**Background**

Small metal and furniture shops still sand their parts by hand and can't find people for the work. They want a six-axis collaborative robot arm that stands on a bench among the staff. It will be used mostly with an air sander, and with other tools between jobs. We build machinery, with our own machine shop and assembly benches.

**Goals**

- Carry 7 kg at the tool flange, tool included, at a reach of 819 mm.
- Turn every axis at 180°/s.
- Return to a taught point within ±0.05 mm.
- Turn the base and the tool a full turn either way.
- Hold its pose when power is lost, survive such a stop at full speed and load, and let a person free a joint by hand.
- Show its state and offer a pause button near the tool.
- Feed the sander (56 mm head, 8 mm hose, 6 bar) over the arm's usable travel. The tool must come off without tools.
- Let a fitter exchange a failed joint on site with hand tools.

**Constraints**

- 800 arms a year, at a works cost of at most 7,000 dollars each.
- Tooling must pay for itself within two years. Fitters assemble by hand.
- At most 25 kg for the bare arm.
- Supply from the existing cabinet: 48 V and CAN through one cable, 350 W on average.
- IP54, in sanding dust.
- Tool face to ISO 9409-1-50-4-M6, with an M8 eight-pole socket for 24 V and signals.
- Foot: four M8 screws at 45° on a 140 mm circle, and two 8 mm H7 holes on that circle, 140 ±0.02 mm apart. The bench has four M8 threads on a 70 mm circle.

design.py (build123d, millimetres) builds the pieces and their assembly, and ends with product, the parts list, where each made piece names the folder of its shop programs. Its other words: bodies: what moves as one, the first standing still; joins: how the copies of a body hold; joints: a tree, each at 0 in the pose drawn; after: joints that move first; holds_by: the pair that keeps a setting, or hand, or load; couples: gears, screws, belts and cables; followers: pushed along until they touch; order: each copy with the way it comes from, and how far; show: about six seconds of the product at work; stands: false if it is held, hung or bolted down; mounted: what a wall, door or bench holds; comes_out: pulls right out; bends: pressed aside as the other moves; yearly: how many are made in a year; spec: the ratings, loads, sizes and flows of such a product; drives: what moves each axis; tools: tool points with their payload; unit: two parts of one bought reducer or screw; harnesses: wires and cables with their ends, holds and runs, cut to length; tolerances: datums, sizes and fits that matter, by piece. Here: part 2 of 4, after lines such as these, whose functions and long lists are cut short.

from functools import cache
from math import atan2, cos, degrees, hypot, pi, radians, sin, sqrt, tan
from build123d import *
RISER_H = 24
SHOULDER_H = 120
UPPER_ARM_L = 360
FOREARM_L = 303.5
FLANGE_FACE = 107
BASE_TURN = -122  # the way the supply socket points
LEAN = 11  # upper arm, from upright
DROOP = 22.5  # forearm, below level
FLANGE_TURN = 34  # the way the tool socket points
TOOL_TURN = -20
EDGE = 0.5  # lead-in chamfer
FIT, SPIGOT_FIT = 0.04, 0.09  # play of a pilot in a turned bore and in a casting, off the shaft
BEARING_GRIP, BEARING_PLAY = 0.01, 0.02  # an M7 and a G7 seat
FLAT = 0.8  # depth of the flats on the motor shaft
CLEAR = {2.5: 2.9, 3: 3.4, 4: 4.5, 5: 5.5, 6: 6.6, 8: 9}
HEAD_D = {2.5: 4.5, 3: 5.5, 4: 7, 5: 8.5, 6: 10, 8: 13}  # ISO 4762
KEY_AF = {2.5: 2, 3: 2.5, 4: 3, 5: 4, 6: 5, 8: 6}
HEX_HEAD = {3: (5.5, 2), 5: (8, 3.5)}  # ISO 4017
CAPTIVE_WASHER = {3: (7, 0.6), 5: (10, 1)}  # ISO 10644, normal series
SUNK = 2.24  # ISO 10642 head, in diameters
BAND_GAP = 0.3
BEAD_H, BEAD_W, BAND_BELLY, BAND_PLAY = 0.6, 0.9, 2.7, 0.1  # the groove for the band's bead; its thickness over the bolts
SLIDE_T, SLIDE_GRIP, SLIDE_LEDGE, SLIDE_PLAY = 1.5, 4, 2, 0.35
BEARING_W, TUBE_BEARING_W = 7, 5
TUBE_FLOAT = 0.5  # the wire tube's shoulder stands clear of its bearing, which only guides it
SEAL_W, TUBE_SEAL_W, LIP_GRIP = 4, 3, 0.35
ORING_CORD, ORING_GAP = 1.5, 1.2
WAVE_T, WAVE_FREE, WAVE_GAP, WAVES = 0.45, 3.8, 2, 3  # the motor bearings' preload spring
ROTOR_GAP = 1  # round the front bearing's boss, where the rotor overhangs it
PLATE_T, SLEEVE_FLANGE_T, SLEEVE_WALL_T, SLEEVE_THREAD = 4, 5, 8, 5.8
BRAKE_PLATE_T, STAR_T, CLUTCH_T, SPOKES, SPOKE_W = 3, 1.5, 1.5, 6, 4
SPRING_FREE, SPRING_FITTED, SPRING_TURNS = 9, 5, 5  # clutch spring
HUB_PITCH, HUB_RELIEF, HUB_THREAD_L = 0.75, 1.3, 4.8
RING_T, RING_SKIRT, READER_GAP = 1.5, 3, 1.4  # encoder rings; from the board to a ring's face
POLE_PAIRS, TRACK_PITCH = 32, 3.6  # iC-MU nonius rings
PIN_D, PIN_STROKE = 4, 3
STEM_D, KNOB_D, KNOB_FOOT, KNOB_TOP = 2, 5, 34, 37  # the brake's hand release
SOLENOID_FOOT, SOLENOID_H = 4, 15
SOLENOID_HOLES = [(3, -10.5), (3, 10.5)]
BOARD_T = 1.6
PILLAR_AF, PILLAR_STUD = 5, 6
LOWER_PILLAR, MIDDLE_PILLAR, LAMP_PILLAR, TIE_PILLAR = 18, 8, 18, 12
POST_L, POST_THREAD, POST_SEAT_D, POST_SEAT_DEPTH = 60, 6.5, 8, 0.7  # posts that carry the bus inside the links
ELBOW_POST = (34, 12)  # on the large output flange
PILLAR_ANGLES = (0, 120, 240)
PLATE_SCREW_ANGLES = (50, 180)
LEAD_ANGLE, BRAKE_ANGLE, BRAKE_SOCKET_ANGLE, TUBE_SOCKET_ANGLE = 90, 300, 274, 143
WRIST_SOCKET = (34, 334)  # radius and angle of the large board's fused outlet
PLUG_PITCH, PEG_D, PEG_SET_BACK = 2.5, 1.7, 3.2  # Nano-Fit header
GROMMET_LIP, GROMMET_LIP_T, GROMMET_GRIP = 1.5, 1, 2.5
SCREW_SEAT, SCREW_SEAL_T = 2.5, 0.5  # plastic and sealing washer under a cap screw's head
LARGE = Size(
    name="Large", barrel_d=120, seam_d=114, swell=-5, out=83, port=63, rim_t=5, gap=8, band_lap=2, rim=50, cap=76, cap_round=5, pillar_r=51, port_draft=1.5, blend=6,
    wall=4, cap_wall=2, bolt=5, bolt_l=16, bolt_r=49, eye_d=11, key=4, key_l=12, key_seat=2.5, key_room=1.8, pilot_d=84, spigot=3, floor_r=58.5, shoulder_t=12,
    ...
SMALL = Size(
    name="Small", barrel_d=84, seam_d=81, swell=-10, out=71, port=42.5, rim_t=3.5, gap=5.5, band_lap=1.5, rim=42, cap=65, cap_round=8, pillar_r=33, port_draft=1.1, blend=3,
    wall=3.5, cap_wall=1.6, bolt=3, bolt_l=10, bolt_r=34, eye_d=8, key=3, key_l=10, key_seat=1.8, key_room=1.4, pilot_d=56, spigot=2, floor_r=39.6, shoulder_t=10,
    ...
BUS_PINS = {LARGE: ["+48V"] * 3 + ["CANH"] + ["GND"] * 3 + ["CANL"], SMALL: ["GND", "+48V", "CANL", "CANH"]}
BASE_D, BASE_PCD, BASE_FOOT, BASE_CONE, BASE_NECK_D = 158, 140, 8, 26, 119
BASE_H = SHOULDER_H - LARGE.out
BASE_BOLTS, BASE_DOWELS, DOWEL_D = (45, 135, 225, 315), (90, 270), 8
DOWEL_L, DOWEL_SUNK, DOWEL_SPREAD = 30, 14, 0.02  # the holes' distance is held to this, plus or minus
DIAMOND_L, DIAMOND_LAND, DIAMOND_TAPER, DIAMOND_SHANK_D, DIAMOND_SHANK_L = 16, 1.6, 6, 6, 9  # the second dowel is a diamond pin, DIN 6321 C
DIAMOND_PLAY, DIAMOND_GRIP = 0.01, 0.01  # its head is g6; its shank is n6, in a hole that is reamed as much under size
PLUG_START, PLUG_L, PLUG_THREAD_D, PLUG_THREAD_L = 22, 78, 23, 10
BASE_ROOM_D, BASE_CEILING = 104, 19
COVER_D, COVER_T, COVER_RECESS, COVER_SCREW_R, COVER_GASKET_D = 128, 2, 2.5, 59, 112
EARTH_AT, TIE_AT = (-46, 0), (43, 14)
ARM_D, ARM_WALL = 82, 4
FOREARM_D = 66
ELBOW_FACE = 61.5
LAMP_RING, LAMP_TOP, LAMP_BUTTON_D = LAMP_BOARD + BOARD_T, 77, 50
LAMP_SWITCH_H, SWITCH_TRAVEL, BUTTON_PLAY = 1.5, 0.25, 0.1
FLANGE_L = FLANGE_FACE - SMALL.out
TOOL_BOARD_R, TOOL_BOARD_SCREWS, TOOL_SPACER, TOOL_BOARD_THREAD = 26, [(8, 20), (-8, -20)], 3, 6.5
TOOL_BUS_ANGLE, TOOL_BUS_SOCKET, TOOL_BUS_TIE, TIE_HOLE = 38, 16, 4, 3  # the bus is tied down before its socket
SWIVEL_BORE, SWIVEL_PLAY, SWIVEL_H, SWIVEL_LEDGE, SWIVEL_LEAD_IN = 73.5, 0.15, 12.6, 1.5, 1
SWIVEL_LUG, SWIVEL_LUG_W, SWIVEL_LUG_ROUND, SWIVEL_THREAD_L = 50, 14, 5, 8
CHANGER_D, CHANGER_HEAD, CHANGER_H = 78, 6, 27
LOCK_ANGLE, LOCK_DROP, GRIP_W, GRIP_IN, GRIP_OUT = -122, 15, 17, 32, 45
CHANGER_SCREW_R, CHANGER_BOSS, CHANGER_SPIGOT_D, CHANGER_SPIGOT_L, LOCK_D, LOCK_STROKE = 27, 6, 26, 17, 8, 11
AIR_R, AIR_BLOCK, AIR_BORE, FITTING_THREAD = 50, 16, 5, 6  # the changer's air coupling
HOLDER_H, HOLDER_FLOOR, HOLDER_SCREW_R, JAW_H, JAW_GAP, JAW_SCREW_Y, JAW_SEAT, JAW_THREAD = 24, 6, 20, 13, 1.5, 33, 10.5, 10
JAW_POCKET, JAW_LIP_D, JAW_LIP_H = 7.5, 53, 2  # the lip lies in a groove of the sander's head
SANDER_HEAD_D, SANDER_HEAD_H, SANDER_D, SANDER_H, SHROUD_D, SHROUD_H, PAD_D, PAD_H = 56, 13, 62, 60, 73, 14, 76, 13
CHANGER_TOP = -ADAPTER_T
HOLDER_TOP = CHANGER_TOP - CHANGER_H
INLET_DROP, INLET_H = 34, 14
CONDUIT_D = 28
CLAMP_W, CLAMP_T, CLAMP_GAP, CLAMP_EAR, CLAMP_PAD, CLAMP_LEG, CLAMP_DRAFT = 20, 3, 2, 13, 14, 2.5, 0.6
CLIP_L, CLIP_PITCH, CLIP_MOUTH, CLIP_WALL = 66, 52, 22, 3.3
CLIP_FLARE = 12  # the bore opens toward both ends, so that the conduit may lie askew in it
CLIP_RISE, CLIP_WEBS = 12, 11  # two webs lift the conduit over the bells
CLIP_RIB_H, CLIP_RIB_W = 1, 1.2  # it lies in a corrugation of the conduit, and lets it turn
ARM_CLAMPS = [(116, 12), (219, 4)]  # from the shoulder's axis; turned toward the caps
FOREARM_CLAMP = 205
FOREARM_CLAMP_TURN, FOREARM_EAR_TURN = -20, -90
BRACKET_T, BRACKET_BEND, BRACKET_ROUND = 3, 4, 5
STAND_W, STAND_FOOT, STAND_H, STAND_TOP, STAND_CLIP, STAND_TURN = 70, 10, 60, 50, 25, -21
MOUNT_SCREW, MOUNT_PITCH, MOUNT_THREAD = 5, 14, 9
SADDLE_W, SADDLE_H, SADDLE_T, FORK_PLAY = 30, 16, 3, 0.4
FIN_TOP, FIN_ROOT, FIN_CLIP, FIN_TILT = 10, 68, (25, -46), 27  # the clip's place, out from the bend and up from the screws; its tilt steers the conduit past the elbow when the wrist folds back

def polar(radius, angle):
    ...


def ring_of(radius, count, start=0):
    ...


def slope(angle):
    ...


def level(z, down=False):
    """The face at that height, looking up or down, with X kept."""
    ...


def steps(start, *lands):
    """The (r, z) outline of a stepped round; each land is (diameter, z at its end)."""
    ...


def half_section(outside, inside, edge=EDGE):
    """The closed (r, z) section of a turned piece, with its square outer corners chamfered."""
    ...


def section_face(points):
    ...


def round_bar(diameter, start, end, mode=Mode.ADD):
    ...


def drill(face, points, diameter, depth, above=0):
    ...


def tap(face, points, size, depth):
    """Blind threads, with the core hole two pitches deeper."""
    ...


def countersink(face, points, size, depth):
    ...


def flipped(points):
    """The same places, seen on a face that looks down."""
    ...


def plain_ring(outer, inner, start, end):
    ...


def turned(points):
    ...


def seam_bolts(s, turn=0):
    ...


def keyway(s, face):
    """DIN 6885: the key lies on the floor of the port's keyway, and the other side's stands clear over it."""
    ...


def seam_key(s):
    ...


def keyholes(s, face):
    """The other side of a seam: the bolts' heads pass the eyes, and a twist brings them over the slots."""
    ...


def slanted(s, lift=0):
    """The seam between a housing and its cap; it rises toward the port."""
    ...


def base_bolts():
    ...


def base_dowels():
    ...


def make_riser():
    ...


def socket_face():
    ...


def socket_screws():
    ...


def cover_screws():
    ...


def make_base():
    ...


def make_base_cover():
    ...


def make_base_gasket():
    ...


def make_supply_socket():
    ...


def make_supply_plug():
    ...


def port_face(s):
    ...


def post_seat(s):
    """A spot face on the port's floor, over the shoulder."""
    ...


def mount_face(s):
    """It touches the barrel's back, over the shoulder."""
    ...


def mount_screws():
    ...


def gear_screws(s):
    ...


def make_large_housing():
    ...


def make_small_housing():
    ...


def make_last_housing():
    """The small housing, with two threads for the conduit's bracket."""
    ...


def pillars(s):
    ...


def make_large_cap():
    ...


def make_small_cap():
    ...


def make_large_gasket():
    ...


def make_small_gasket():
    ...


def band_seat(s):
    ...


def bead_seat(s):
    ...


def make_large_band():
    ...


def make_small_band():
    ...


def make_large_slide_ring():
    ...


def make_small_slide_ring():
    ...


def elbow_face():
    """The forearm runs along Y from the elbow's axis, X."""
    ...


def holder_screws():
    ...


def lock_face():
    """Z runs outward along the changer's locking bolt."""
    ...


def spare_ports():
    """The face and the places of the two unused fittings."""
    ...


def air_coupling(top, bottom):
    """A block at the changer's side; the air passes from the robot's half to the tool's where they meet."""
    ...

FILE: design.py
def make_changer_body():
    """The tool's half."""
    collar = CHANGER_SPIGOT_D / 2 + 2
    with BuildPart() as body:
        round_bar(CHANGER_D, -CHANGER_HEAD, -CHANGER_H)
        chamfer(body.edges().filter_by(GeomType.CIRCLE), EDGE)
        with Locations((CHANGER_D / 2 - 0.7, 0, -CHANGER_H + 1)):
            Box(46, 14, CHANGER_H - 2, align=(Align.MIN, Align.CENTER, Align.MIN))
        air_coupling(-CHANGER_HEAD, 1 - CHANGER_H)
        drill(level(0), [(-AIR_R, 0)], AIR_BORE, CHANGER_H)
        drill(level(-CHANGER_HEAD), [(0, 0)], CHANGER_SPIGOT_D, CHANGER_SPIGOT_L + EDGE)
        with Locations(lock_face()):
            round_bar(LOCK_D, 0, GRIP_IN, Mode.SUBTRACT)
            round_bar(LOCK_D + 2.2, collar, collar + 2 + LOCK_STROKE, Mode.SUBTRACT)
        with Locations(lock_face().offset(GRIP_IN)):
            Box(GRIP_W + 2, GRIP_W + EDGE, GRIP_OUT, align=(Align.CENTER, Align.CENTER, Align.MIN), mode=Mode.SUBTRACT)
        drill(level(-CHANGER_H, down=True), holder_screws(), 5, 11)
        drill(*spare_ports(), 8, FITTING_THREAD + 2)
    return body.part


def make_changer_lock():
    """The sprung bolt with its grip: pulled out by hand, it frees the tool."""
    collar = CHANGER_SPIGOT_D / 2 + 2
    tip = collar - 1 - LOCK_STROKE
    with BuildPart() as lock:
        revolve(section_face(half_section(steps(tip, (LOCK_D - FIT, collar), (LOCK_D + 2, collar + 2), (LOCK_D - FIT, GRIP_IN + 1)), steps(tip, (0, GRIP_IN + 1)))), Axis.Z)
        with BuildSketch(level(GRIP_IN)):
            RectangleRounded(GRIP_W, GRIP_W, 1.5)
        extrude(amount=GRIP_OUT - GRIP_IN)
        drill(level(GRIP_OUT), [(0, 0)], LOCK_D, 3)
    return lock.part


def make_air_fitting():
    return turned(half_section(steps(-FITTING_THREAD, (8, 0), (12, 7), (9, 8), (14, 10)), steps(-FITTING_THREAD, (4, 0), (6, 10))))


def holder_section():
    return half_section(steps(-HOLDER_H, (CHANGER_D, 0)), steps(-HOLDER_H, (SANDER_HEAD_D, -HOLDER_FLOOR), (22, 0)))


def jaw_section():
    return half_section(steps(-HOLDER_H, (CHANGER_D, JAW_H - HOLDER_H)), steps(-HOLDER_H, (JAW_LIP_D, JAW_LIP_H - HOLDER_H), (SANDER_HEAD_D, JAW_H - HOLDER_H)))


def jaw_face(depth):
    """A face square to the jaw's screws, that far toward the jaw from the axis."""
    return Plane((-depth, 0, JAW_H / 2 - HOLDER_H), x_dir=(0, 1, 0), z_dir=(-1, 0, 0))


def jaw_screws():
    return [(-JAW_SCREW_Y, 0), (JAW_SCREW_Y, 0)]


def make_sander_holder():
    with BuildPart() as holder:
        revolve(section_face(holder_section()), Axis.Z)
        with Locations((0, 0, -HOLDER_H)):
            Box(CHANGER_D, 2 * CHANGER_D, JAW_H + 1, align=(Align.MAX, Align.CENTER, Align.MIN), mode=Mode.SUBTRACT)
        countersink(level(-HOLDER_FLOOR, down=True), holder_screws(), 5, HOLDER_FLOOR)
        tap(jaw_face(0), jaw_screws(), 4, JAW_THREAD)
    return holder.part


def make_holder_jaw():
    with BuildPart() as jaw:
        revolve(section_face(jaw_section()), Axis.Z)
        split(bisect_by=jaw_face(JAW_GAP), keep=Keep.TOP)
        drill(jaw_face(JAW_GAP + JAW_SEAT), jaw_screws(), CLEAR[4], JAW_SEAT)
        with BuildSketch(jaw_face(JAW_GAP + JAW_SEAT)), PolarLocations(JAW_SCREW_Y + JAW_POCKET, 2):
            SlotCenterToCenter(2 * JAW_POCKET, JAW_POCKET)
        extrude(amount=CHANGER_D / 2, mode=Mode.SUBTRACT)
    return jaw.part


def make_sander_body():
    r = SANDER_D / 2
    with BuildPart() as body:
        with BuildSketch(Plane.XZ):
            with BuildLine():
                Spline((r + 2, 0), (r + 2, -10), (r + 0.5, -28), (r + 1.5, -44), (SHROUD_D / 2 - 1, -SANDER_H + 4))
                Polyline((SHROUD_D / 2 - 1, -SANDER_H + 4), (SHROUD_D / 2 - 1, -SANDER_H), (0, -SANDER_H), (0, 0), (r + 2, 0))
            make_face()
        revolve(axis=Axis.Z)
        round_bar(JAW_LIP_D - 0.4, 0, SANDER_HEAD_H)
        round_bar(SANDER_HEAD_D, JAW_LIP_H + 0.2, SANDER_HEAD_H)
        chamfer(body.edges().sort_by(Axis.Z)[-1], 1)
        with Locations(Plane((0, 0, -INLET_DROP), z_dir=(-1, 0, 0))):
            round_bar(14, 0, AIR_R)
        with Locations((-AIR_R, 0, -INLET_DROP)):
            round_bar(16, -8, INLET_H)
        with Locations(Plane((0, 0, -28), z_dir=(*polar(1, -55), 0))):
            round_bar(17, 0, r + 5)
            round_bar(11, r + 2, r + 5, Mode.SUBTRACT)
        round_bar(40.04, -SANDER_H, -SANDER_H - 8)
        round_bar(12.1, -SANDER_H - 8, -SANDER_H + 8, Mode.SUBTRACT)
        round_bar(34.1, -SANDER_H + 8, -SANDER_H + 40, Mode.SUBTRACT)
    return body.part


def make_sander_shroud():
    r = SHROUD_D / 2
    return turned([(20, 0), (r, 0), (r + 0.5, -SHROUD_H), (r - 2, -SHROUD_H), (r - 2.5, -2), (22, -2), (22, -8), (20, -8)])


def make_sander_pad():
    r, body = PAD_D / 2, SHROUD_H + 1
    return turned([(0, -PAD_H), (r, -PAD_H), (r, 2 - PAD_H), (r - 3, 0), *steps(0, (12, body + 8.05), (34, body + 39.95)), (0, body + 39.95)])


# ======== Conduit clamps: the tube runs along Z, the clip lies toward +Y

def clip_screws():
    return [(-CLIP_PITCH / 2, 0), (CLIP_PITCH / 2, 0)]


def clamp_pad(tube_d):
    return Plane((0, tube_d / 2 + CLAMP_T, 0), x_dir=(1, 0, 0), z_dir=(0, 1, 0))


def ear_turn(tube_d):
    return FOREARM_EAR_TURN * (tube_d == FOREARM_D)


def clamp_ear(tube_d):
    ear = Plane((CLAMP_GAP / 2 + CLAMP_T, -tube_d / 2 - CLAMP_T - CLAMP_EAR / 2, 0), x_dir=(0, 0, 1), z_dir=(1, 0, 0))
    return Plane(Rot(0, 0, ear_turn(tube_d)) * ear.location)


def clamp_band(tube_d):
    """A slit band that is wrapped round the tube: two ears for its screw, and two pads for the clip."""
    r = tube_d / 2
    with BuildPart() as collar:
        with BuildSketch() as outline:
            Circle(r + CLAMP_T - 0.2)
            Rectangle(CLAMP_GAP + 2 * CLAMP_T, r + CLAMP_T + CLAMP_EAR, ear_turn(tube_d), align=(Align.CENTER, Align.MAX))
            Rectangle(CLAMP_GAP, tube_d, ear_turn(tube_d), align=(Align.CENTER, Align.MAX), mode=Mode.SUBTRACT)
            with Locations((0, r + CLAMP_T / 2)), GridLocations(CLIP_L - CLAMP_PAD, 0, 2, 1):
                Rectangle(CLAMP_PAD, CLAMP_T)
            with GridLocations(CLIP_L - 2 * CLAMP_PAD + CLAMP_LEG, 0, 2, 1):
                Rectangle(CLAMP_LEG, r, align=(Align.CENTER, Align.MIN))
            Circle(r - 0.1, mode=Mode.SUBTRACT)
            fillet([v for v in outline.vertices() if abs(abs(v.X) + CLAMP_PAD - CLIP_L / 2) < 0.01], 1)
        extrude(amount=CLAMP_W / 2, taper=CLAMP_DRAFT)
        mirror(about=Plane.XY)
        drill(clamp_pad(tube_d), clip_screws(), CLEAR[4], CLAMP_T)
        drill(clamp_ear(tube_d), [(0, 0)], CLEAR[4], CLAMP_GAP + 2 * CLAMP_T)
    return collar.part


def make_arm_clamp():
    return clamp_band(ARM_D)


def make_forearm_clamp():
    return clamp_band(FOREARM_D)


def clip_centre():
    return CLIP_RISE + CONDUIT_D / 2


def make_conduit_clip():
    """Its foot lies on y = 0, and the conduit, which runs along Z, snaps in between two jaws."""
    lip = sqrt(CONDUIT_D**2 - CLIP_MOUTH**2) / 2
    with BuildPart() as clip:
        with BuildSketch():
            Rectangle(CLIP_L, CLAMP_T, align=(Align.CENTER, Align.MIN))
            with GridLocations(CLIP_WEBS, 0, 2, 1):
                Rectangle(CLAMP_LEG, clip_centre(), align=(Align.CENTER, Align.MIN))
            with Locations((0, clip_centre())):
                Circle(CONDUIT_D / 2 + CLIP_WALL)
                Circle(CONDUIT_D / 2, mode=Mode.SUBTRACT)
                Polygon((0, 0), (2 * CLIP_MOUTH, 4 * lip), (-2 * CLIP_MOUTH, 4 * lip), align=None, mode=Mode.SUBTRACT)
        extrude(amount=CLAMP_W / 2)
        draft(clip.faces().filter_by(Plane.XY, reverse=True), Plane.XY, CLAMP_DRAFT)
        with Locations((0, clip_centre(), CLIP_RIB_W)):
            Cone(CONDUIT_D / 2, CONDUIT_D / 2 + CLAMP_W / 2 * slope(CLIP_FLARE), CLAMP_W / 2, align=(Align.CENTER, Align.CENTER, Align.MIN), mode=Mode.SUBTRACT)
        mirror(about=Plane.XY)
        with BuildSketch(Plane.XZ.offset(-clip_centre())), Locations((CONDUIT_D / 2, 0)):
            Trapezoid(CLIP_RIB_W + 0.4, 2 * CLIP_RIB_H, 80, rotation=90)
        revolve(axis=Axis((0, clip_centre(), 0), (0, 0, -1)), revolution_arc=180)
        drill(Plane.XZ, clip_screws(), CLEAR[4], CLAMP_T)
    return clip.part


def clip_holes(place):
    with BuildSketch() as holes, Locations(place), Locations(*clip_screws()):
        Circle(CLEAR[4] / 2)
    return holes.sketch


def stand_foot():
    with BuildSketch() as foot:
        Rectangle(2 * STAND_FOOT, STAND_W)
        fillet(foot.vertices().group_by(Axis.X)[0], BRACKET_ROUND)
        add(clip_holes(Rot(0, 0, 90)), mode=Mode.SUBTRACT)
    return foot.sketch


def stand_clip():
    return Pos(STAND_CLIP, 0) * Rot(0, 0, 90 + STAND_TURN)


def stand_top():
    with BuildSketch() as top:
        Rectangle(STAND_TOP, STAND_W, align=(Align.MIN, Align.CENTER))
        fillet(top.vertices().group_by(Axis.X)[-1], BRACKET_ROUND)
        add(clip_holes(stand_clip()), mode=Mode.SUBTRACT)
    return top.sketch


def stand_face():
    """The upper face of the stand's top, from the end of its bend."""
    return Plane((STAND_FOOT + 2 * BRACKET_BEND + BRACKET_T, 0, STAND_H))


def make_conduit_stand():
    """Bent to a Z; X runs toward the wrist."""
    outer = BRACKET_BEND + BRACKET_T
    with BuildPart() as stand:
        extrude(stand_foot(), BRACKET_T)
        revolve(stand.faces().sort_by(Axis.X)[-1], Axis((STAND_FOOT, 0, outer), (0, -1, 0)), 90)
        extrude(stand.faces().sort_by(Axis.Z)[-1], STAND_H - 2 * outer)
        revolve(stand.faces().sort_by(Axis.Z)[-1], Axis(stand_face().offset(-outer).origin, (0, 1, 0)), 90)
        extrude(stand_face() * stand_top(), -BRACKET_T)
    return stand.part


def make_bracket_saddle():
    """It lies on the barrel, whose axis runs along Y; its flat face is z = 0."""
    with BuildPart() as saddle:
        with BuildSketch(Plane.XZ):
            Rectangle(SADDLE_W, 2 * SADDLE_T, align=(Align.CENTER, Align.MAX))
            with Locations((0, -SADDLE_T - SMALL.barrel_d / 2)):
                Circle(SMALL.barrel_d / 2, mode=Mode.SUBTRACT)
        extrude(amount=SADDLE_H / 2, both=True)
        drill(Plane.XY, mount_screws(), CLEAR[MOUNT_SCREW], 2 * SADDLE_T)
    return saddle.part


def bracket_plate():
    """Y runs up the barrel, from the screws. Its leg ends in the fork."""
    fork = FLANGE_FACE + mount_face(SMALL).origin.Z
    with BuildSketch() as plate:
        with Locations((0, FIN_TOP)):
            Rectangle(SADDLE_W, FIN_TOP + fork + SWIVEL_H / 2 - 1, align=(Align.CENTER, Align.MAX))
        fillet(plate.vertices().group_by(Axis.Y)[-1].sort_by(Axis.X)[0], BRACKET_ROUND)
        with Locations((0, -fork)):
            RectangleRounded(SWIVEL_LUG_W + FORK_PLAY, SWIVEL_H + 4, 1, mode=Mode.SUBTRACT)
        with Locations(*mount_screws()):
            Circle(CLEAR[MOUNT_SCREW] / 2, mode=Mode.SUBTRACT)
    return plate.sketch


def fin_face():
    """The face that carries the clip, from the end of the bend."""
    return Plane((SADDLE_W / 2 + BRACKET_BEND, 0, BRACKET_T + BRACKET_BEND), x_dir=(0, 0, 1), z_dir=(-1, 0, 0))


def fin_clip():
    return Pos(*FIN_CLIP) * Rot(0, 0, 90 + FIN_TILT)


def bracket_fin():
    corners = [(fin_clip() * Pos(-CLIP_L / 2 - 1, side * (CLAMP_W / 2 + 1))).position for side in (1, -1)]
    straight = 4 * BRACKET_T  # it lies on the die
    with BuildSketch() as fin:
        Polygon((0, FIN_TOP), (0, FIN_TOP - FIN_ROOT), (straight, FIN_TOP - FIN_ROOT), *corners, (straight, FIN_TOP), align=None)
        fillet([v for v in fin.vertices() if v.X > 0], BRACKET_ROUND)
        add(clip_holes(fin_clip()), mode=Mode.SUBTRACT)
    return fin.sketch


def make_conduit_bracket():
    with BuildPart() as bracket:
        extrude(bracket_plate(), BRACKET_T)
        with BuildSketch(Plane.YZ.offset(SADDLE_W / 2)), Locations((FIN_TOP, 0)):
            Rectangle(FIN_ROOT, BRACKET_T, align=(Align.MAX, Align.MIN))
        revolve(axis=Axis((SADDLE_W / 2, 0, BRACKET_T + BRACKET_BEND), (0, -1, 0)), revolution_arc=90)
        extrude(fin_face() * bracket_fin(), -BRACKET_T)
    return bracket.part


# ======== Inside a joint: made pieces

def output_screws(s):
    return ring_of(s.output_screw_r, s.output_screws)


def output_screw_seat(s):
    return -s.out - s.spigot + s.output_screw + 0.3


def tube_seat(s):
    return s.tube_d + 0.5


def spigot_face(s):
    return level(-s.out - s.spigot, down=True)


def output_flange_section(s):
    face, rim = -s.out - s.spigot, -s.out + s.rim_t
    outside = steps(face, (s.pilot_d - SPIGOT_FIT, -s.out), (s.seam_d, s.band_foot - s.out), (band_seat(s), rim),
                    (s.pilot_d, s.mouth - SLIDE_T - BAND_GAP), (s.pilot_d - 2 * SLIDE_LEDGE, s.mouth))
    inside = steps(face, (s.tube_collar_d + 0.5, s.gear_face - s.tube_grip), (tube_seat(s), s.gear_face), (s.gear_boss_d, s.mouth))
    return half_section(outside, inside, 0.3)


def output_flange(s):
    with BuildPart() as flange:
        revolve(section_face(output_flange_section(s)), Axis.Z)
        add(plain_ring(s.seam_d, bead_seat(s), s.band_foot - s.out, s.band_foot + BEAD_W - s.out), mode=Mode.SUBTRACT)
        extrude(keyholes(s, level(-s.out)), s.rim_t, dir=(0, 0, 1), mode=Mode.SUBTRACT)
        extrude(keyway(s, level(-s.out)), s.key_room, mode=Mode.SUBTRACT)
        drill(level(s.gear_face), output_screws(s), CLEAR[s.output_screw], s.out)
        drill(level(output_screw_seat(s)), output_screws(s), HEAD_D[s.output_screw] + 0.5, s.out)
        if s is LARGE:
            tap(spigot_face(s), [ELBOW_POST], 3, POST_THREAD)
    return flange.part


def tube_seal_foot(s):
    return s.nose - TUBE_SEAL_W - EDGE


def tube_lands(s):
    """The ground diameters, (diameter, start, end): the seat in the flange, the shank with the seal's track, and the seat of bearing and encoder disc."""
    shoulder = s.tube_bearing - TUBE_FLOAT
    return [(tube_seat(s) - FIT, s.gear_face - s.tube_grip, s.gear_face), (s.tube_d, s.gear_face, shoulder), (s.tube_d - 1 - 0.03, shoulder, s.tube_end)]


def wire_tube_section(s, stock=0):
    start, end, bore = s.tube_start, s.tube_end, s.tube_bore / 2
    outside = steps(start, (s.tube_collar_d, s.gear_face - s.tube_grip), *((diameter + 2 * stock, top) for diameter, _, top in tube_lands(s)))
    return half_section(outside, [(bore + 1.2, start), (bore, start + 2), (bore, end - 1), (bore + 0.3, end)], 0.3)


def wire_tube(s):
    """Bonded into the output flange against its collar. It guards the wires, carries the output's angle to the encoder, and is hard where the gear's seal runs."""
    return turned(wire_tube_section(s))


def cartridge_screws(s):
    return ring_of(s.gear_screw_r, 2, 90)


def bearing_plate_section(s):
    end = s.front_bearing + BEARING_W
    outside = steps(s.gear_back, (s.gear_d, s.sleeve_face), (s.stator_d - FIT, s.sleeve_face + 3), (s.boss_d, end))
    inside = steps(s.gear_back, (s.gear_pilot_d + 4, s.gear_back + ORING_GAP), (s.gear_pilot_d, s.nose_end + EDGE), (s.seal_d, s.nose_end + EDGE + SEAL_W),
                   (s.shaft_d + 4.5, s.front_bearing), (s.bearing_d + BEARING_PLAY, end))
    return half_section(outside, inside, 0.3)


def bearing_plate(s):
    with BuildPart() as plate:
        revolve(section_face(bearing_plate_section(s)), Axis.Z)
        drill(level(s.sleeve_face), gear_screws(s) + cartridge_screws(s), CLEAR[s.gear_screw], PLATE_T)
    return plate.part


def brake_place(s):
    return Rot(0, 0, BRAKE_ANGLE) * Pos(s.brake_r, 0, s.deck)


def plate_screws(s):
    return [polar(s.plate_screw_r, angle) for angle in PLATE_SCREW_ANGLES]


def solenoid_screws(s):
    return [tuple((brake_place(s) * Pos(hole)).position)[:2] for hole in SOLENOID_HOLES]


def lead_hole(s):
    return polar(s.lead_r, LEAD_ANGLE)


def plate_bore(s):
    return 2 * s.brake_r + 2


def motor_sleeve_section(s):
    end = s.back + 2
    outside = steps(s.sleeve_face, (s.gear_d, s.shoulder), (s.sleeve_d - SPIGOT_FIT, s.shoulder_top), (s.sleeve_d - 1, s.back), (plate_bore(s) - 0.3, end))
    inside = steps(s.sleeve_face, (s.stator_d, s.stack + s.stack_l), (s.stator_d - 2, s.back - SLEEVE_WALL_T), (s.bearing_d + BEARING_PLAY, s.rear_bearing + BEARING_W + WAVE_GAP), (s.bearing_d - 6, end))
    return half_section(outside, inside)


def motor_sleeve(s):
    with BuildPart() as sleeve:
        revolve(section_face(motor_sleeve_section(s)), Axis.Z)
        drill(level(s.shoulder), gear_screws(s), CLEAR[s.gear_screw], SLEEVE_FLANGE_T)
        drill(level(s.shoulder), cartridge_screws(s), s.gear_screw, SLEEVE_FLANGE_T)
        tap(level(s.back), plate_screws(s) + solenoid_screws(s), 3, SLEEVE_THREAD)
        drill(level(s.back), [lead_hole(s)], s.lead_d, SLEEVE_WALL_T + 0.5)
    return sleeve.part


def shaft_end(s):
    return s.tube_bearing - 0.3


def shaft_lands(s):
    """The ground diameters, (diameter, start, end): nose, seal track, the two bearing seats (k5) and the clutch's land."""
    seat = s.shaft_d + 0.01
    return [(s.nose_d - FIT, s.nose, s.nose_end), (s.land_d - FIT, s.nose_end, s.front_bearing - EDGE), (seat, s.front_bearing - EDGE, s.front_bearing + BEARING_W),
            (seat, s.rear_bearing, s.clutch), (s.land_d - FIT, s.clutch, s.hub_seat)]


def relief_d(s):
    return s.hub_thread - 1


def motor_shaft_section(s, stock=0):
    nose, track, front, rear, land = [(diameter + 2 * stock, end) for diameter, _, end in shaft_lands(s)]
    middle = (s.shaft_d + 3, s.rotor_seat - 2), (s.rotor_bore + 1.5, s.rotor_seat), (s.rotor_bore - FIT, s.stack + s.stack_l), (s.shaft_d + 3, s.rear_bearing)
    return half_section(steps(s.nose, nose, track, front, *middle, rear, land, (s.hub_thread, shaft_end(s))), steps(s.nose, (s.shaft_bore, shaft_end(s))), 0.15)

def shaft_flats(s):
    """(across flats, start, end) of the flats that drive the wave generator and the brake's clutch washers."""
    return (s.nose_d - 2 * FLAT, s.nose, s.nose_end), (s.land_d - 2 * FLAT, s.clutch, shaft_end(s))


def motor_shaft(s):
    with BuildPart() as shaft:
        revolve(section_face(motor_shaft_section(s)), Axis.Z)
        add(plain_ring(s.shaft_d, relief_d(s), s.hub_seat, s.hub_seat + HUB_RELIEF), mode=Mode.SUBTRACT)
        for across, start, end in shaft_flats(s):
            with Locations((0, 0, start)), PolarLocations(across / 2, 2):
                Box(3, s.shaft_d, end - start, align=(Align.MIN, Align.CENTER, Align.MIN), mode=Mode.SUBTRACT)
    return shaft.part


def flatted_bore(diameter, z):
    with BuildSketch(level(z)) as bore:
        Circle(diameter / 2)
        Rectangle(diameter - 2 * FLAT + FIT, diameter + 1, mode=Mode.INTERSECT)
    return bore.sketch


def clutch_washer(s):
    with BuildPart() as washer:
        round_bar(s.clutch_d, 0, CLUTCH_T)
        extrude(flatted_bore(s.land_d + 0.1, 0), CLUTCH_T, mode=Mode.SUBTRACT)
    return washer.part


def star_wheel(s):
    """Gripped between two clutch washers: when the pin falls in at speed, it slips until the rotor stands."""
    root = s.brake_r - PIN_D / 2 - 2
    with BuildPart() as wheel:
        with BuildSketch(level(s.star)) as star:
            Circle(root)
            with PolarLocations(0, SPOKES, 180 / SPOKES):
                Rectangle(s.brake_r + 0.5, SPOKE_W, align=(Align.MIN, Align.CENTER))
            fillet(star.vertices(), 1)
        extrude(amount=STAR_T)
        round_bar(s.shaft_d - 0.8, s.star, s.star + STAR_T, Mode.SUBTRACT)
    return wheel.part


def encoder_hub_section(s, thread_d):
    outside = steps(s.hub, (s.hub_neck, s.spring + SPRING_FITTED), (s.hub_d, s.hub_end - RING_SKIRT), (s.ring_bore - FIT, s.hub_end))
    return half_section(outside, steps(s.hub, (s.land_d, s.hub_seat), (thread_d, s.tube_bearing), (s.tube_bearing_d - BEARING_GRIP, s.hub_end)), 0.15)


def encoder_hub(s):
    """A nut, screwed home against the shaft's shoulder with threadlocker: that sets the clutch spring's length and the encoder's gap."""
    with BuildPart() as hub:
        revolve(section_face(encoder_hub_section(s, s.hub_thread)), Axis.Z)
        with Locations((0, 0, s.hub)), PolarLocations(s.hub_flats / 2, 2):
            Box(3, s.hub_d, s.hub_end - s.hub, align=(Align.MIN, Align.CENTER, Align.MIN), mode=Mode.SUBTRACT)
    return hub.part


def spider(s, radius, arm_w):
    """A disc with an arm out to each pillar."""
    with BuildSketch() as outline:
        Circle(radius)
        with PolarLocations(s.pillar_r / 2, len(PILLAR_ANGLES)):
            SlotCenterToCenter(s.pillar_r, arm_w)
        fillet([v for v in outline.vertices() if abs(hypot(v.X, v.Y) - radius) < 0.01], 2)
    return outline.sketch


def brake_plate(s):
    with BuildPart() as plate:
        with BuildSketch(level(s.back)):
            add(spider(s, s.plate_r, 7))
            Circle(plate_bore(s) / 2, mode=Mode.SUBTRACT)
            with PolarLocations(s.plate_r, 1, LEAD_ANGLE):
                SlotCenterToCenter(18, s.lead_d + 1, mode=Mode.SUBTRACT)
        extrude(amount=BRAKE_PLATE_T)
        drill(level(s.deck), plate_screws(s) + solenoid_screws(s), CLEAR[3], BRAKE_PLATE_T)
        drill(level(s.deck), pillars(s), 3, BRAKE_PLATE_T)
    return plate.part


def ring_eye(s):
    return s.tube_d + 2.5


def reader_r(s):
    """The readers stand midway between a ring's master track and the nonius track inside it."""
    return POLE_PAIRS * s.pole_w / pi - TRACK_PITCH / 2


def encoder_socket_r(s):
    return s.tab_r - 1.2


def encoder_board(s):
    with BuildPart() as board:
        with BuildSketch():
            add(spider(s, s.ring_d / 2 + 8, 7.5))
            RectangleRounded(s.tab_r, 16, 1, align=(Align.MAX, Align.CENTER))
            Circle(ring_eye(s) / 2, mode=Mode.SUBTRACT)
            with PolarLocations(s.brake_r - 6.2, 1, BRAKE_ANGLE):
                RectangleRounded(20, 14, 1, align=(Align.MIN, Align.CENTER), mode=Mode.SUBTRACT)
        extrude(amount=BOARD_T)
        drill(level(BOARD_T), pillars(s), 3.2, BOARD_T)
    return board.part


def drive_board(s):
    """Notches in its rim pass the bus, the motor's leads, the encoder's cable and the brake's leads; a hole passes the brake's knob."""
    with BuildPart() as board:
        with BuildSketch():
            Circle(s.board_r)
            Circle(s.grommet_d / 2, mode=Mode.SUBTRACT)
            for angle, bottom, width in ((bus_notch(s), s.board_r - 8, 10), (LEAD_ANGLE, s.board_r - 9, 11), (180, s.tab_r, 13), (BRAKE_SOCKET_ANGLE, s.board_r - 7, 7)):
                with PolarLocations(bottom, 1, angle):
                    RectangleRounded(30, width, 2, align=(Align.MIN, Align.CENTER), mode=Mode.SUBTRACT)
        extrude(amount=BOARD_T)
        drill(level(BOARD_T), pillars(s), 3.2, BOARD_T)
        drill(level(BOARD_T), [polar(s.brake_r, BRAKE_ANGLE)], KNOB_D + 1, BOARD_T)
    return board.part


def pegged_drive_board(s):
    """With the holes for the pegs of its bus sockets."""
    sockets = [(s.tube_socket_r + PEG_SET_BACK, TUBE_SOCKET_ANGLE, BUS_PINS[s]), (s.rim_socket_r - PEG_SET_BACK, bus_notch(s), BUS_PINS[s])]
    sockets += [(WRIST_SOCKET[0] + PEG_SET_BACK, WRIST_SOCKET[1], BUS_PINS[SMALL])] * (s is LARGE)
    with BuildPart() as board:
        add(drive_board(s))
        for radius, angle, pins in sockets:
            aside = (len(pins) / 2 - 1) * PLUG_PITCH / 2
            drill(level(BOARD_T).rotated((0, 0, angle)), [(radius, aside), (radius, -aside)], PEG_D, BOARD_T)
    return board.part


def bus_notch(s):
    return round(degrees(atan2(10, s.pillar_r)))


def make_lamp_board():
    with BuildPart() as board:
        round_bar(2 * SMALL.board_r, 0, BOARD_T)
        drill(level(BOARD_T), pillars(SMALL), 3.2, BOARD_T)
    return board.part


def make_lamp_switch():
    with BuildPart() as switch:
        Box(5.2, 5.2, 0.9, align=(Align.CENTER, Align.CENTER, Align.MIN))
        round_bar(2.06, 0.2, LAMP_SWITCH_H, Mode.SUBTRACT)
    return switch.part


def make_switch_plunger():
    with BuildPart() as plunger:
        round_bar(2, 0.2 + SWITCH_TRAVEL, LAMP_SWITCH_H)
    return plunger.part


def make_tool_board():
    with BuildPart() as board:
        round_bar(2 * TOOL_BOARD_R, 0, BOARD_T)
        drill(level(BOARD_T), TOOL_BOARD_SCREWS, 2.7, BOARD_T)
        drill(level(BOARD_T).rotated((0, 0, TOOL_BUS_ANGLE)), [(TOOL_BUS_TIE, side * TIE_HOLE) for side in (1, -1)], TIE_HOLE, BOARD_T)
    return board.part


def make_large_output_flange():
    return output_flange(LARGE)


def make_small_output_flange():
    return output_flange(SMALL)


def make_large_wire_tube():
    return wire_tube(LARGE)


def make_small_wire_tube():
    return wire_tube(SMALL)


def make_large_bearing_plate():
    return bearing_plate(LARGE)


def make_small_bearing_plate():
    return bearing_plate(SMALL)


def make_large_motor_sleeve():
    return motor_sleeve(LARGE)


def make_small_motor_sleeve():
    return motor_sleeve(SMALL)


def make_large_motor_shaft():
    return motor_shaft(LARGE)


def make_small_motor_shaft():
    return motor_shaft(SMALL)


def make_large_star_wheel():
    return star_wheel(LARGE)


def make_small_star_wheel():
    return star_wheel(SMALL)


def make_large_clutch_washer():
    return clutch_washer(LARGE)


def make_small_clutch_washer():
    return clutch_washer(SMALL)


def make_large_encoder_hub():
    return encoder_hub(LARGE)


def make_small_encoder_hub():
    return encoder_hub(SMALL)


def make_large_brake_plate():
    return brake_plate(LARGE)


def make_small_brake_plate():
    return brake_plate(SMALL)


def make_large_encoder_board():
    return encoder_board(LARGE)


def make_small_encoder_board():
    return encoder_board(SMALL)


def make_large_drive_board():
    return pegged_drive_board(LARGE)


def make_small_drive_board():
    return pegged_drive_board(SMALL)


# ======== Inside a joint: bought units

def race(s):
    """Radius, height and half diagonal of the crossed roller bearing's race."""
    return s.race_r, s.gear_face + 9, 3.6


def roller_outer_ring(s):
    r, z, v = race(s)
    top = s.gear_face + 16
    return turned(steps(s.gear_face + 2.5, (s.gear_body_d, top)) + [(r + 0.6, top), (r + 0.6, z + v - 0.6), (r + v, z), (r + 0.6, z - v + 0.6), (r + 0.6, s.gear_face + 2.5)])


def roller_inner_ring(s):
    r, z, v = race(s)
    top, bore = s.gear_face + 16, s.tube_d / 2 + 1
    boss = steps(s.gear_face, (s.gear_boss_d - FIT, s.gear_face + 2.5), (2 * r - 1.2, z - v + 0.6))
    with BuildPart() as ring:
        revolve(section_face(boss + [(r - v, z), (r - 0.6, z + v - 0.6), (r - 0.6, top), (bore, top), (bore, s.gear_face)]), Axis.Z)
        drill(level(s.gear_face, down=True), output_screws(s), s.output_screw, 13)
    return ring.part


def crossed_rollers(s):
    r, z, _ = race(s)
    pairs = int(r / 3)
    with BuildPart() as rollers:
        add(plain_ring(2 * r + 0.8, 2 * r - 0.8, z - 1, z + 1))
        for tilt, start in ((45, 90 / pairs), (-45, 270 / pairs)):
            with Locations((0, 0, z)), PolarLocations(r, pairs, start):
                Cylinder(2.5, 4.8, rotation=(0, tilt, 0))
    return rollers.part


def flexspline(s):
    """Its 200 teeth and the circular spline's 202 are left off"""
    start, end = s.gear_face + 16, s.gear_back + 2
    return turned(steps(start, (s.spline_d - 8, start + 1), (s.spline_d - 0.2, end)) + steps(start, (s.tube_d + 2, start + 2), (s.spline_d - 1.8, end))[::-1])


def circular_spline(s):
    start = s.gear_face + 16
    outside = steps(start, (s.gear_body_d, s.gear_flange), (s.gear_d, s.gear_back), (s.gear_pilot_d - FIT, s.nose_end))
    with BuildPart() as spline:
        revolve(section_face(half_section(outside, steps(start, (s.spline_d + 6, s.gear_flange + 1), (s.spline_d, s.nose_end)), 0.3)), Axis.Z)
        drill(level(s.gear_back), gear_screws(s) + cartridge_screws(s), CLEAR[s.gear_screw], s.gear_flange_t)
    return spline.part


def wave_generator(s):
    """The elliptical cam with its thin bearing, drawn round"""
    start, hub = tube_seal_foot(s), s.shaft_d + 5
    outside = steps(start, (hub, s.gear_back - 7), (s.spline_d - 2, s.gear_back + 1), (hub, s.nose_end))
    with BuildPart() as cam:
        revolve(section_face(outside + steps(start, (s.tube_d + 6, start + TUBE_SEAL_W), (s.tube_d, s.nose_end))[::-1]), Axis.Z)
        extrude(flatted_bore(s.nose_d, start + TUBE_SEAL_W), s.nose_end - start, mode=Mode.SUBTRACT)
    return cam.part


def stator(s):
    """A laminated ring with twelve wound teeth."""
    bore, yoke = s.rotor_d / 2 + 0.6, s.stator_d / 2 - 2
    with BuildPart() as wound:
        add(plain_ring(s.stator_d - FIT, 2 * bore, s.stack, s.stack + s.stack_l))
        with BuildSketch(*[Plane((*polar(bore + 0.5, angle), s.stack + s.stack_l / 2), x_dir=(0, 0, 1), z_dir=(*polar(1, angle), 0)) for angle in range(0, 360, 30)]):
            RectangleRounded(s.stack_l + 2 * s.winding, bore / 2, s.winding - 1)
        extrude(amount=yoke - bore - 0.5)
    return wound.part


def rotor(s):
    """Ten magnets on a steel ring. The large one is recessed, and reaches over the front bearing's boss."""
    with BuildPart() as ring:
        add(plain_ring(s.rotor_d, s.rotor_bore, s.stack, s.stack + s.stack_l))
        if s.overhang:
            round_bar(s.boss_d + 2 * ROTOR_GAP, s.stack, s.rotor_seat, Mode.SUBTRACT)
            chamfer(ring.edges().filter_by_position(Axis.Z, s.rotor_seat - 0.1, s.rotor_seat + 0.1).sort_by(SortBy.LENGTH)[0], 0.3)
        with Locations((0, 0, s.stack)), PolarLocations(s.rotor_d / 2, 10):
            Box(4, 1.5, s.stack_l, align=(Align.CENTER, Align.CENTER, Align.MIN), mode=Mode.SUBTRACT)
    return ring.part


def motor_ring(s):
    """A cup over the hub's end, with both tracks on its face."""
    start, end = s.hub_end - RING_SKIRT + 0.2, s.hub_end + RING_T
    return turned(steps(start, (s.ring_d, end)) + steps(start, (s.ring_bore, s.hub_end), (ring_eye(s), end))[::-1])


def output_ring(s):
    """Its hub stops on the tube's bearing, and is bonded on over its whole length with a retaining compound that lets go when heated."""
    outside = steps(s.hub_end, (ring_eye(s) - 1, s.output_ring), (s.ring_d, s.output_ring + RING_T), (s.tube_d + 4, s.tube_end))
    return turned(half_section(outside, steps(s.hub_end, (s.tube_d - 1, s.tube_end)), 0.3))


def make_solenoid():
    """It stands on the brake plate and overhangs the star wheel; its spring pushes the pin down between the spokes."""
    with BuildPart() as coil:
        with BuildSketch():
            with Locations((-1, 0)):
                Rectangle(8, 28, align=(Align.MIN, Align.CENTER))
            with Locations((-LARGE.brake_r, 0)):
                Circle(LARGE.brake_r + 1.3, mode=Mode.SUBTRACT)
        extrude(amount=SOLENOID_FOOT)
        with Locations((0, 0, SOLENOID_FOOT)):
            Box(11, 12, SOLENOID_H, align=(Align.CENTER, Align.CENTER, Align.MIN))
        round_bar(PIN_D + 0.1, 0, 12, Mode.SUBTRACT)
        round_bar(PIN_D + 2.2, 12 - PIN_STROKE, 14, Mode.SUBTRACT)
        round_bar(STEM_D + 0.2, 14, SOLENOID_FOOT + SOLENOID_H, Mode.SUBTRACT)
        drill(level(SOLENOID_FOOT), SOLENOID_HOLES, 3.2, SOLENOID_FOOT)
    return coil.part


def make_brake_pin():
    """Its stem ends in a knob above the drive board: with the cap off, a hand lifts the pin and frees the joint without power."""
    outside = steps(PIN_STROKE + 0.5, (PIN_D, 12), (PIN_D + 2, 14), (STEM_D, KNOB_FOOT), (KNOB_D, KNOB_TOP))
    return turned(half_section(outside, steps(PIN_STROKE + 0.5, (0, KNOB_TOP)), 0.3))


def grommet(s, bore_d):
    """Slit, and laid round the bus in the drive board's eye. It grips at the top of its neck, so that a longer stretch twists, and keeps the wires off the turning tube's mouth."""
    start, lip, bore = s.drive_board - GROMMET_LIP_T, s.grommet_d + 2 * GROMMET_LIP, bore_d / 2
    outside = steps(start, (lip, s.drive_board), (s.grommet_d, s.drive_top), (lip, s.drive_top + GROMMET_LIP_T), (bore_d + 5, s.grommet_top))
    return turned(half_section(outside, [(bore + 1.2, start), (bore, s.grommet_top - GROMMET_GRIP), (bore, s.grommet_top)], 0.4))


# ======== Standard parts

def ball_track(bore, outer, width, play=0):
    """The inner ring's outside, with its raceway. Balls, cage and shields count with the outer ring"""
    r = (bore + 0.32 * (outer - bore) + play) / 2
    return [(r, 0), (r, width / 2 - 1), (r - 0.5, width / 2 - 0.6), (r - 0.5, width / 2 + 0.6), (r, width / 2 + 1), (r, width)]


def inner_ring(bore, outer, width):
    return turned(ball_track(bore, outer, width) + steps(0, (bore, width))[::-1])


def outer_ring(bore, outer, width):
    return turned(half_section(steps(0, (outer, width)), ball_track(bore, outer, width, 0.1), 0.3))


def lip_seal(bore, outer, width):
    r, rim = bore / 2, outer / 2
    return turned([(r - LIP_GRIP, 0.5), (r + 0.8, 0.5), (r + 1.4, width - 1), (rim - 1, width - 1), (rim - 1, 0), (rim, 0), (rim, width), (r + 0.6, width), (r - LIP_GRIP, 1.2)])


def o_ring(bore, cord=ORING_CORD):
    with BuildPart() as ring:
        Torus((bore + cord) / 2, cord / 2)
    return ring.part


def wave_spring(s):
    """It presses the rear bearing's outer ring. Drawn 0.2 higher than it sits"""
    outer, inner, swing, facets = s.bearing_d / 2 - 0.3, s.bearing_d / 2 - 3, (WAVE_GAP + 0.2 - WAVE_T) / 2, 8
    middle = s.rear_bearing + BEARING_W + WAVE_GAP / 2
    with BuildPart() as spring:
        for k in range(facets + 1):
            with BuildSketch(Plane.XZ.rotated((0, 0, 360 / WAVES * k / facets))), Locations((inner, middle + swing * cos(2 * pi * k / facets))):
                Rectangle(outer - inner, WAVE_T, align=(Align.MIN, Align.CENTER))
        wave = loft(ruled=True, mode=Mode.PRIVATE)
        with PolarLocations(0, WAVES):
            add(wave)
    return spring.part


def clutch_spring(s):
    """Wavy turns that lie crest to crest, drawn 0.2 longer than they sit"""
    pitch = SPRING_FITTED / SPRING_TURNS
    with BuildPart() as spring:
        add(plain_ring(s.hub_flats, s.hub_neck + 0.5, s.spring - 0.2, s.spring + SPRING_FITTED))
        for turn in range(1, SPRING_TURNS):
            with BuildSketch(*[Plane((*at, s.spring + turn * pitch - 0.1), x_dir=(0, 0, 1), z_dir=(*at, 0)) for at in ring_of(s.hub_neck / 3, 4, 45 * turn)]):
                Polygon((0.25, 0), (0, 0.32 * s.hub_neck), (-0.25, 0), (0, -0.32 * s.hub_neck), align=None)
            extrude(amount=s.hub_neck / 2, mode=Mode.SUBTRACT)
    return spring.part


def hexagon(across_flats, z):
    with BuildSketch(level(z)) as outline:
        RegularPolygon(across_flats / 2, 6, major_radius=False)
    return outline.sketch


def shank(size, length):
    tip = 0.12 * size
    return [(0, -length), (size / 2 - tip, -length), (size / 2, tip - length)]


def socket_screw(points, key, depth):
    with BuildPart() as screw:
        revolve(section_face(points), Axis.Z)
        extrude(hexagon(key, points[-1][1]), -depth, mode=Mode.SUBTRACT)
    return screw.part


def cap_screw(size, length):
    head = HEAD_D[size] / 2
    return socket_screw(shank(size, length) + [(size / 2, 0), (head, 0), (head, 0.9 * size), (head - 0.08 * size, size), (0, size)], KEY_AF[size], 0.55 * size)


def sunk_screw(size, length):
    return socket_screw(shank(size, length) + [(size / 2, (1 - SUNK) * size / 2), (SUNK * size / 2, 0), (0, 0)], {3: 2, 4: 2.5, 5: 3, 6: 4}[size], 0.44 * size)


def hex_bolt(size, length):
    """Its captive washer spans the keyhole's slot."""
    (across_flats, height), (washer_d, washer_t) = HEX_HEAD[size], CAPTIVE_WASHER[size]
    with BuildPart() as bolt:
        revolve(section_face(shank(size, length - washer_t) + [(size / 2, 0), (0, 0)]), Axis.Z)
        round_bar(washer_d, 0, washer_t)
        extrude(hexagon(across_flats, washer_t), height)
    return bolt.part


def make_clamp_nut():
    with BuildPart() as nut:
        extrude(hexagon(7, 0), 3.2)
        round_bar(4, 0, 3.2, Mode.SUBTRACT)
    return nut.part


def pillar_thread(length):
    return min(PILLAR_STUD + 0.5, length - 1.5)


def pillar(length):
    with BuildPart() as spacer:
        extrude(hexagon(PILLAR_AF, 0), length)
        round_bar(3, 0, -PILLAR_STUD)
        round_bar(3, length, length - pillar_thread(length), Mode.SUBTRACT)
    return spacer.part


def dowel(diameter, length):
    return turned(half_section(steps(0, (diameter, length)), steps(0, (0, length)), diameter / 10))


def make_diamond_pin():
    """Its head stands on z = 0 and bears on two lands. They face along X, across the line to the round dowel, so that it sets only the base's turn."""
    head, shank_r = (DOWEL_D - DIAMOND_PLAY) / 2, (DIAMOND_SHANK_D + DIAMOND_GRIP) / 2
    side = sqrt(head**2 - DIAMOND_LAND**2 / 4) * slope(30) + DIAMOND_LAND / 2
    with BuildPart() as pin:
        revolve(section_face([(0, 0), (head, 0), (head, DIAMOND_L - DIAMOND_TAPER), (head - DIAMOND_TAPER * slope(15), DIAMOND_L), (0, DIAMOND_L)]), Axis.Z)
        with BuildSketch():
            Polygon((side / slope(30), 0), (0, side), (-side / slope(30), 0), (0, -side), align=None)
        extrude(amount=DIAMOND_L, mode=Mode.INTERSECT)
        revolve(section_face([(0, -DIAMOND_SHANK_L), (shank_r - EDGE, -DIAMOND_SHANK_L), (shank_r, EDGE - DIAMOND_SHANK_L), (shank_r, 0), (0, 0)]), Axis.Z)
    return pin.part


# ======== Where things stand

X, Y, Z = Vector(1, 0, 0), Vector(0, 1, 0), Vector(0, 0, 1)
UP_ARM = Vector(0, sin(radians(LEAN)), cos(radians(LEAN)))
ALONG_FOREARM = Vector(0, cos(radians(DROOP)), -sin(radians(DROOP)))
CENTRE_1 = Z * (RISER_H + SHOULDER_H)
CENTRE_2 = CENTRE_1 + X * (LARGE.port + LARGE.out)
CENTRE_3 = CENTRE_2 + UP_ARM * UPPER_ARM_L
ELBOW = CENTRE_3 - X * (LARGE.out + ELBOW_FACE)
CENTRE_4 = ELBOW + ALONG_FOREARM * FOREARM_L
CENTRE_5 = CENTRE_4 + X * (SMALL.out + SMALL.port)
CENTRE_6 = CENTRE_5 + Y * (SMALL.out + SMALL.port)


def frame(origin, z, x):
    return Plane(origin, x_dir=x, z_dir=z).location


SIZE = {1: LARGE, 2: LARGE, 3: LARGE, 4: SMALL, 5: SMALL, 6: SMALL}
BIG, WRIST, ALL = (1, 2, 3), (4, 5, 6), (1, 2, 3, 4, 5, 6)
JOINT = {
    1: frame(CENTRE_1, Z, X),
    2: frame(CENTRE_2, X, UP_ARM),
    3: frame(CENTRE_3, X, -UP_ARM),
    4: frame(CENTRE_4, -X, -ALONG_FOREARM),
    5: frame(CENTRE_5, -Y, -X),
    6: frame(CENTRE_6, Z, -Y),
}
PORT = {j: JOINT[j] * port_face(SIZE[j]).location for j in ALL}
RISER = Rot(0, 0, BASE_TURN)
BASE = RISER * Pos(0, 0, RISER_H)
COVER = BASE * level(COVER_RECESS, down=True).location
SOCKET = BASE * socket_face().location
FOREARM = frame(ELBOW, X.cross(ALONG_FOREARM), X)
FLANGE = Pos(CENTRE_6 - Z * FLANGE_FACE) * Rot(0, 0, FLANGE_TURN)
TOOL = FLANGE * Rot(0, 0, TOOL_TURN)
CHANGER = TOOL * Pos(0, 0, CHANGER_TOP)
LOCK = CHANGER * lock_face().location
HOLDER = TOOL * Pos(0, 0, HOLDER_TOP)
# The seam on which each joint's output flange is bolted, and that output's own frame.
SEAM = {1: BASE * Pos(0, 0, BASE_H), 2: PORT[1], 3: FOREARM * elbow_face().location, 4: PORT[5], 5: PORT[6], 6: FLANGE * Pos(0, 0, FLANGE_L)}
OUTPUT = {j: SEAM[j] * Pos(0, 0, SIZE[j].out) for j in ALL}
LARGE_SEAMS = [SEAM[1], SEAM[2], PORT[2], PORT[3], SEAM[3]]
SMALL_SEAMS = [PORT[4], SEAM[4], SEAM[5], SEAM[6]]
# The posts in the links: at both ends of the upper arm, at the wrist end of the forearm, and in the elbow.
POSTS = [*(JOINT[j] * post_seat(SIZE[j]).location for j in (2, 3, 4)), OUTPUT[3] * spigot_face(LARGE).location * Pos(ELBOW_POST)]
CLAMPS = [(frame(CENTRE_2 + UP_ARM * along, UP_ARM, -X) * Rot(0, 0, turn), ARM_D) for along, turn in ARM_CLAMPS]
CLAMPS.append((frame(ELBOW + ALONG_FOREARM * FOREARM_CLAMP, ALONG_FOREARM, -X) * Rot(0, 0, FOREARM_CLAMP_TURN), FOREARM_D))
PADS = [at * clamp_pad(tube_d).location for at, tube_d in CLAMPS]
STAND = PADS[2] * Rot(0, 0, -90)
MOUNT = JOINT[6] * mount_face(SMALL).offset(SADDLE_T).location
SWIVEL = frame(FLANGE.position, Z, Y)
CLIPS = [*PADS[:2], STAND * stand_face().location * stand_clip(), MOUNT * fin_face().location * fin_clip()]
# What two screws and nuts hold: the four clips, and the stand's foot.
FEET = [*CLIPS, PADS[2]]
FOOT_BACKS = [foot * Pos(0, 0, -wall) for foot, wall in zip(FEET, (CLAMP_T, CLAMP_T, BRACKET_T, BRACKET_T, CLAMP_T))]


def spots(face, points=((0, 0),)):
    return [face.location * Pos(point) for point in points]


def each(piece, frames, within=(Location(),)):
    return [outer * inner * piece for outer in frames for inner in within]


def bearing_places(s):
    return [Pos(0, 0, s.front_bearing), Pos(0, 0, s.rear_bearing)]


def clutch_places(s):
    return [Pos(0, 0, s.clutch), Pos(0, 0, s.star + STAR_T)]


def in_joints(places, joints=ALL):
    """Places that depend on the joint's size, in each of those joints."""
    return [JOINT[j] * place for j in joints for place in places(SIZE[j])]


if __name__ == "__main__":
    large, small = [JOINT[j] for j in BIG], [JOINT[j] for j in WRIST]
    large_outputs, small_outputs = [OUTPUT[j] for j in BIG], [OUTPUT[j] for j in WRIST]
    brakes = in_joints(lambda s: [brake_place(s)])
    cap_seats = in_joints(lambda s: spots(level(s.cap_boss + SCREW_SEAT), pillars(s)), ALL[:5])
    ring_seats = in_joints(lambda s: spots(level(LAMP_RING + SCREW_SEAT), pillars(s)), ALL[5:])
    ears = [at * clamp_ear(tube_d).location for at, tube_d in CLAMPS]
    assembly = Compound(children=[
        RISER * make_riser(),  # Riser-1
        BASE * Pos(*base_dowels()[0], -DOWEL_SUNK) * dowel(DOWEL_D, DOWEL_L),  # Base dowel-1
        BASE * Pos(base_dowels()[1]) * make_diamond_pin(),  # Diamond pin-1
        BASE * make_base(),  # Base-1
        *each(plain_ring(16, 8.4, 0, 1.6), [BASE], spots(level(BASE_FOOT), base_bolts())),  # Base washer
        *each(cap_screw(8, 25), [BASE], spots(level(BASE_FOOT + 1.6), base_bolts())),  # Base bolt
        COVER * make_base_cover(),  # Base cover-1
        BASE * Pos(0, 0, COVER_RECESS) * make_base_gasket(),  # Base gasket-1
        *each(sunk_screw(3, 8), [COVER], spots(level(COVER_T), cover_screws())),  # Cover screw
        SOCKET * make_supply_socket(),  # Supply socket-1
        *each(cap_screw(3, 10), [SOCKET], spots(level(4), socket_screws())),  # Socket screw
        SOCKET * Pos(0, 0, PLUG_START) * make_supply_plug(),  # Supply plug-1
        *each(cap_screw(4, 8), [BASE], spots(level(BASE_CEILING - 0.8, down=True), [EARTH_AT])),  # Earth screw
        *each(pillar(TIE_PILLAR), [BASE], spots(level(BASE_CEILING, down=True), flipped([TIE_AT]))),  # Tie pillar
        *each(make_large_housing(), large),  # Large housing
        *each(make_large_cap(), large),  # Large cap
        *each(make_large_gasket(), large, spots(slanted(LARGE))),  # Large gasket
        *each(make_large_band(), LARGE_SEAMS),  # Large band
        *each(hex_bolt(LARGE.bolt, LARGE.bolt_l), LARGE_SEAMS, spots(level(LARGE.rim_t), seam_bolts(LARGE))),  # Large seam bolt
        *each(seam_key(LARGE), LARGE_SEAMS),  # Large seam key
        *each(make_large_slide_ring(), large),  # Large slide ring
        *each(make_large_output_flange(), large_outputs),  # Large output flange
        *each(cap_screw(LARGE.output_screw, LARGE.output_screw_l), large_outputs, spots(level(output_screw_seat(LARGE), down=True), output_screws(LARGE))),  # Large output screw
        *each(make_large_wire_tube(), large),  # Large wire tube
        *each(roller_inner_ring(LARGE), large_outputs),  # Large output bearing inner ring
        *each(crossed_rollers(LARGE), large),  # Large crossed rollers
        *each(roller_outer_ring(LARGE), large),  # Large output bearing outer ring
        *each(flexspline(LARGE), large_outputs),  # Large flexspline
        *each(circular_spline(LARGE), large),  # Large circular spline
        *each(wave_generator(LARGE), large),  # Large wave generator
        *each(lip_seal(LARGE.tube_d, LARGE.tube_d + 6, TUBE_SEAL_W), large, spots(level(tube_seal_foot(LARGE)))),  # Large tube seal
        *each(cap_screw(LARGE.gear_screw, LARGE.gear_screw_l), large, spots(level(LARGE.gear_flange, down=True), gear_screws(LARGE))),  # Large gear screw
        *each(cap_screw(LARGE.gear_screw, LARGE.cartridge_screw_l), large, spots(level(LARGE.gear_flange, down=True), cartridge_screws(LARGE))),  # Large cartridge screw
        *each(o_ring(LARGE.gear_pilot_d), large, spots(level(LARGE.gear_back + ORING_GAP / 2))),  # Large O-ring
        *each(make_large_bearing_plate(), large),  # Large bearing plate
        *each(lip_seal(LARGE.land_d, LARGE.seal_d, SEAL_W), large, spots(level(LARGE.nose_end + EDGE))),  # Large shaft seal
        *each(inner_ring(LARGE.shaft_d, LARGE.bearing_d, BEARING_W), large, bearing_places(LARGE)),  # Large motor bearing inner ring
        *each(outer_ring(LARGE.shaft_d, LARGE.bearing_d, BEARING_W), large, bearing_places(LARGE)),  # Large motor bearing outer ring
        *each(wave_spring(LARGE), large),  # Large wave spring
        *each(make_large_motor_sleeve(), large),  # Large motor sleeve
        *each(stator(LARGE), large),  # Large stator
        *each(rotor(LARGE), large),  # Large rotor
        *each(make_large_motor_shaft(), large),  # Large motor shaft
        *each(make_large_star_wheel(), large),  # Large star wheel
        *each(make_large_clutch_washer(), large, clutch_places(LARGE)),  # Large clutch washer
        *each(clutch_spring(LARGE), large),  # Large clutch spring
        *each(make_large_brake_plate(), large),  # Large brake plate
        *each(make_large_encoder_hub(), large),  # Large encoder hub
        *each(inner_ring(LARGE.tube_d - 1, LARGE.tube_bearing_d, TUBE_BEARING_W), large_outputs, spots(level(LARGE.tube_bearing))),  # Large tube bearing inner ring
        *each(outer_ring(LARGE.tube_d - 1, LARGE.tube_bearing_d, TUBE_BEARING_W), large, spots(level(LARGE.tube_bearing))),  # Large tube bearing outer ring
        *each(motor_ring(LARGE), large),  # Large motor encoder ring
        *each(output_ring(LARGE), large),  # Large output encoder ring
        *each(make_large_encoder_board(), large, spots(level(LARGE.encoder_board))),  # Large encoder board
        *each(make_large_drive_board(), large, spots(level(LARGE.drive_board))),  # Large drive board
        *each(grommet(LARGE, LARGE.grommet_bore), large[:2]),  # Large grommet
        JOINT[3] * grommet(LARGE, SMALL.grommet_bore),  # Elbow grommet-1
        *each(make_small_housing(), small[:2]),  # Small housing
        JOINT[6] * make_last_housing(),  # Last housing-1
        *each(make_small_cap(), small[:2]),  # Small cap
        *each(make_small_gasket(), small, spots(slanted(SMALL))),  # Small gasket
        *each(make_small_band(), SMALL_SEAMS),  # Small band
        *each(hex_bolt(SMALL.bolt, SMALL.bolt_l), SMALL_SEAMS, spots(level(SMALL.rim_t), seam_bolts(SMALL))),  # Small seam bolt
        *each(seam_key(SMALL), SMALL_SEAMS),  # Small seam key
        *each(make_small_slide_ring(), small),  # Small slide ring
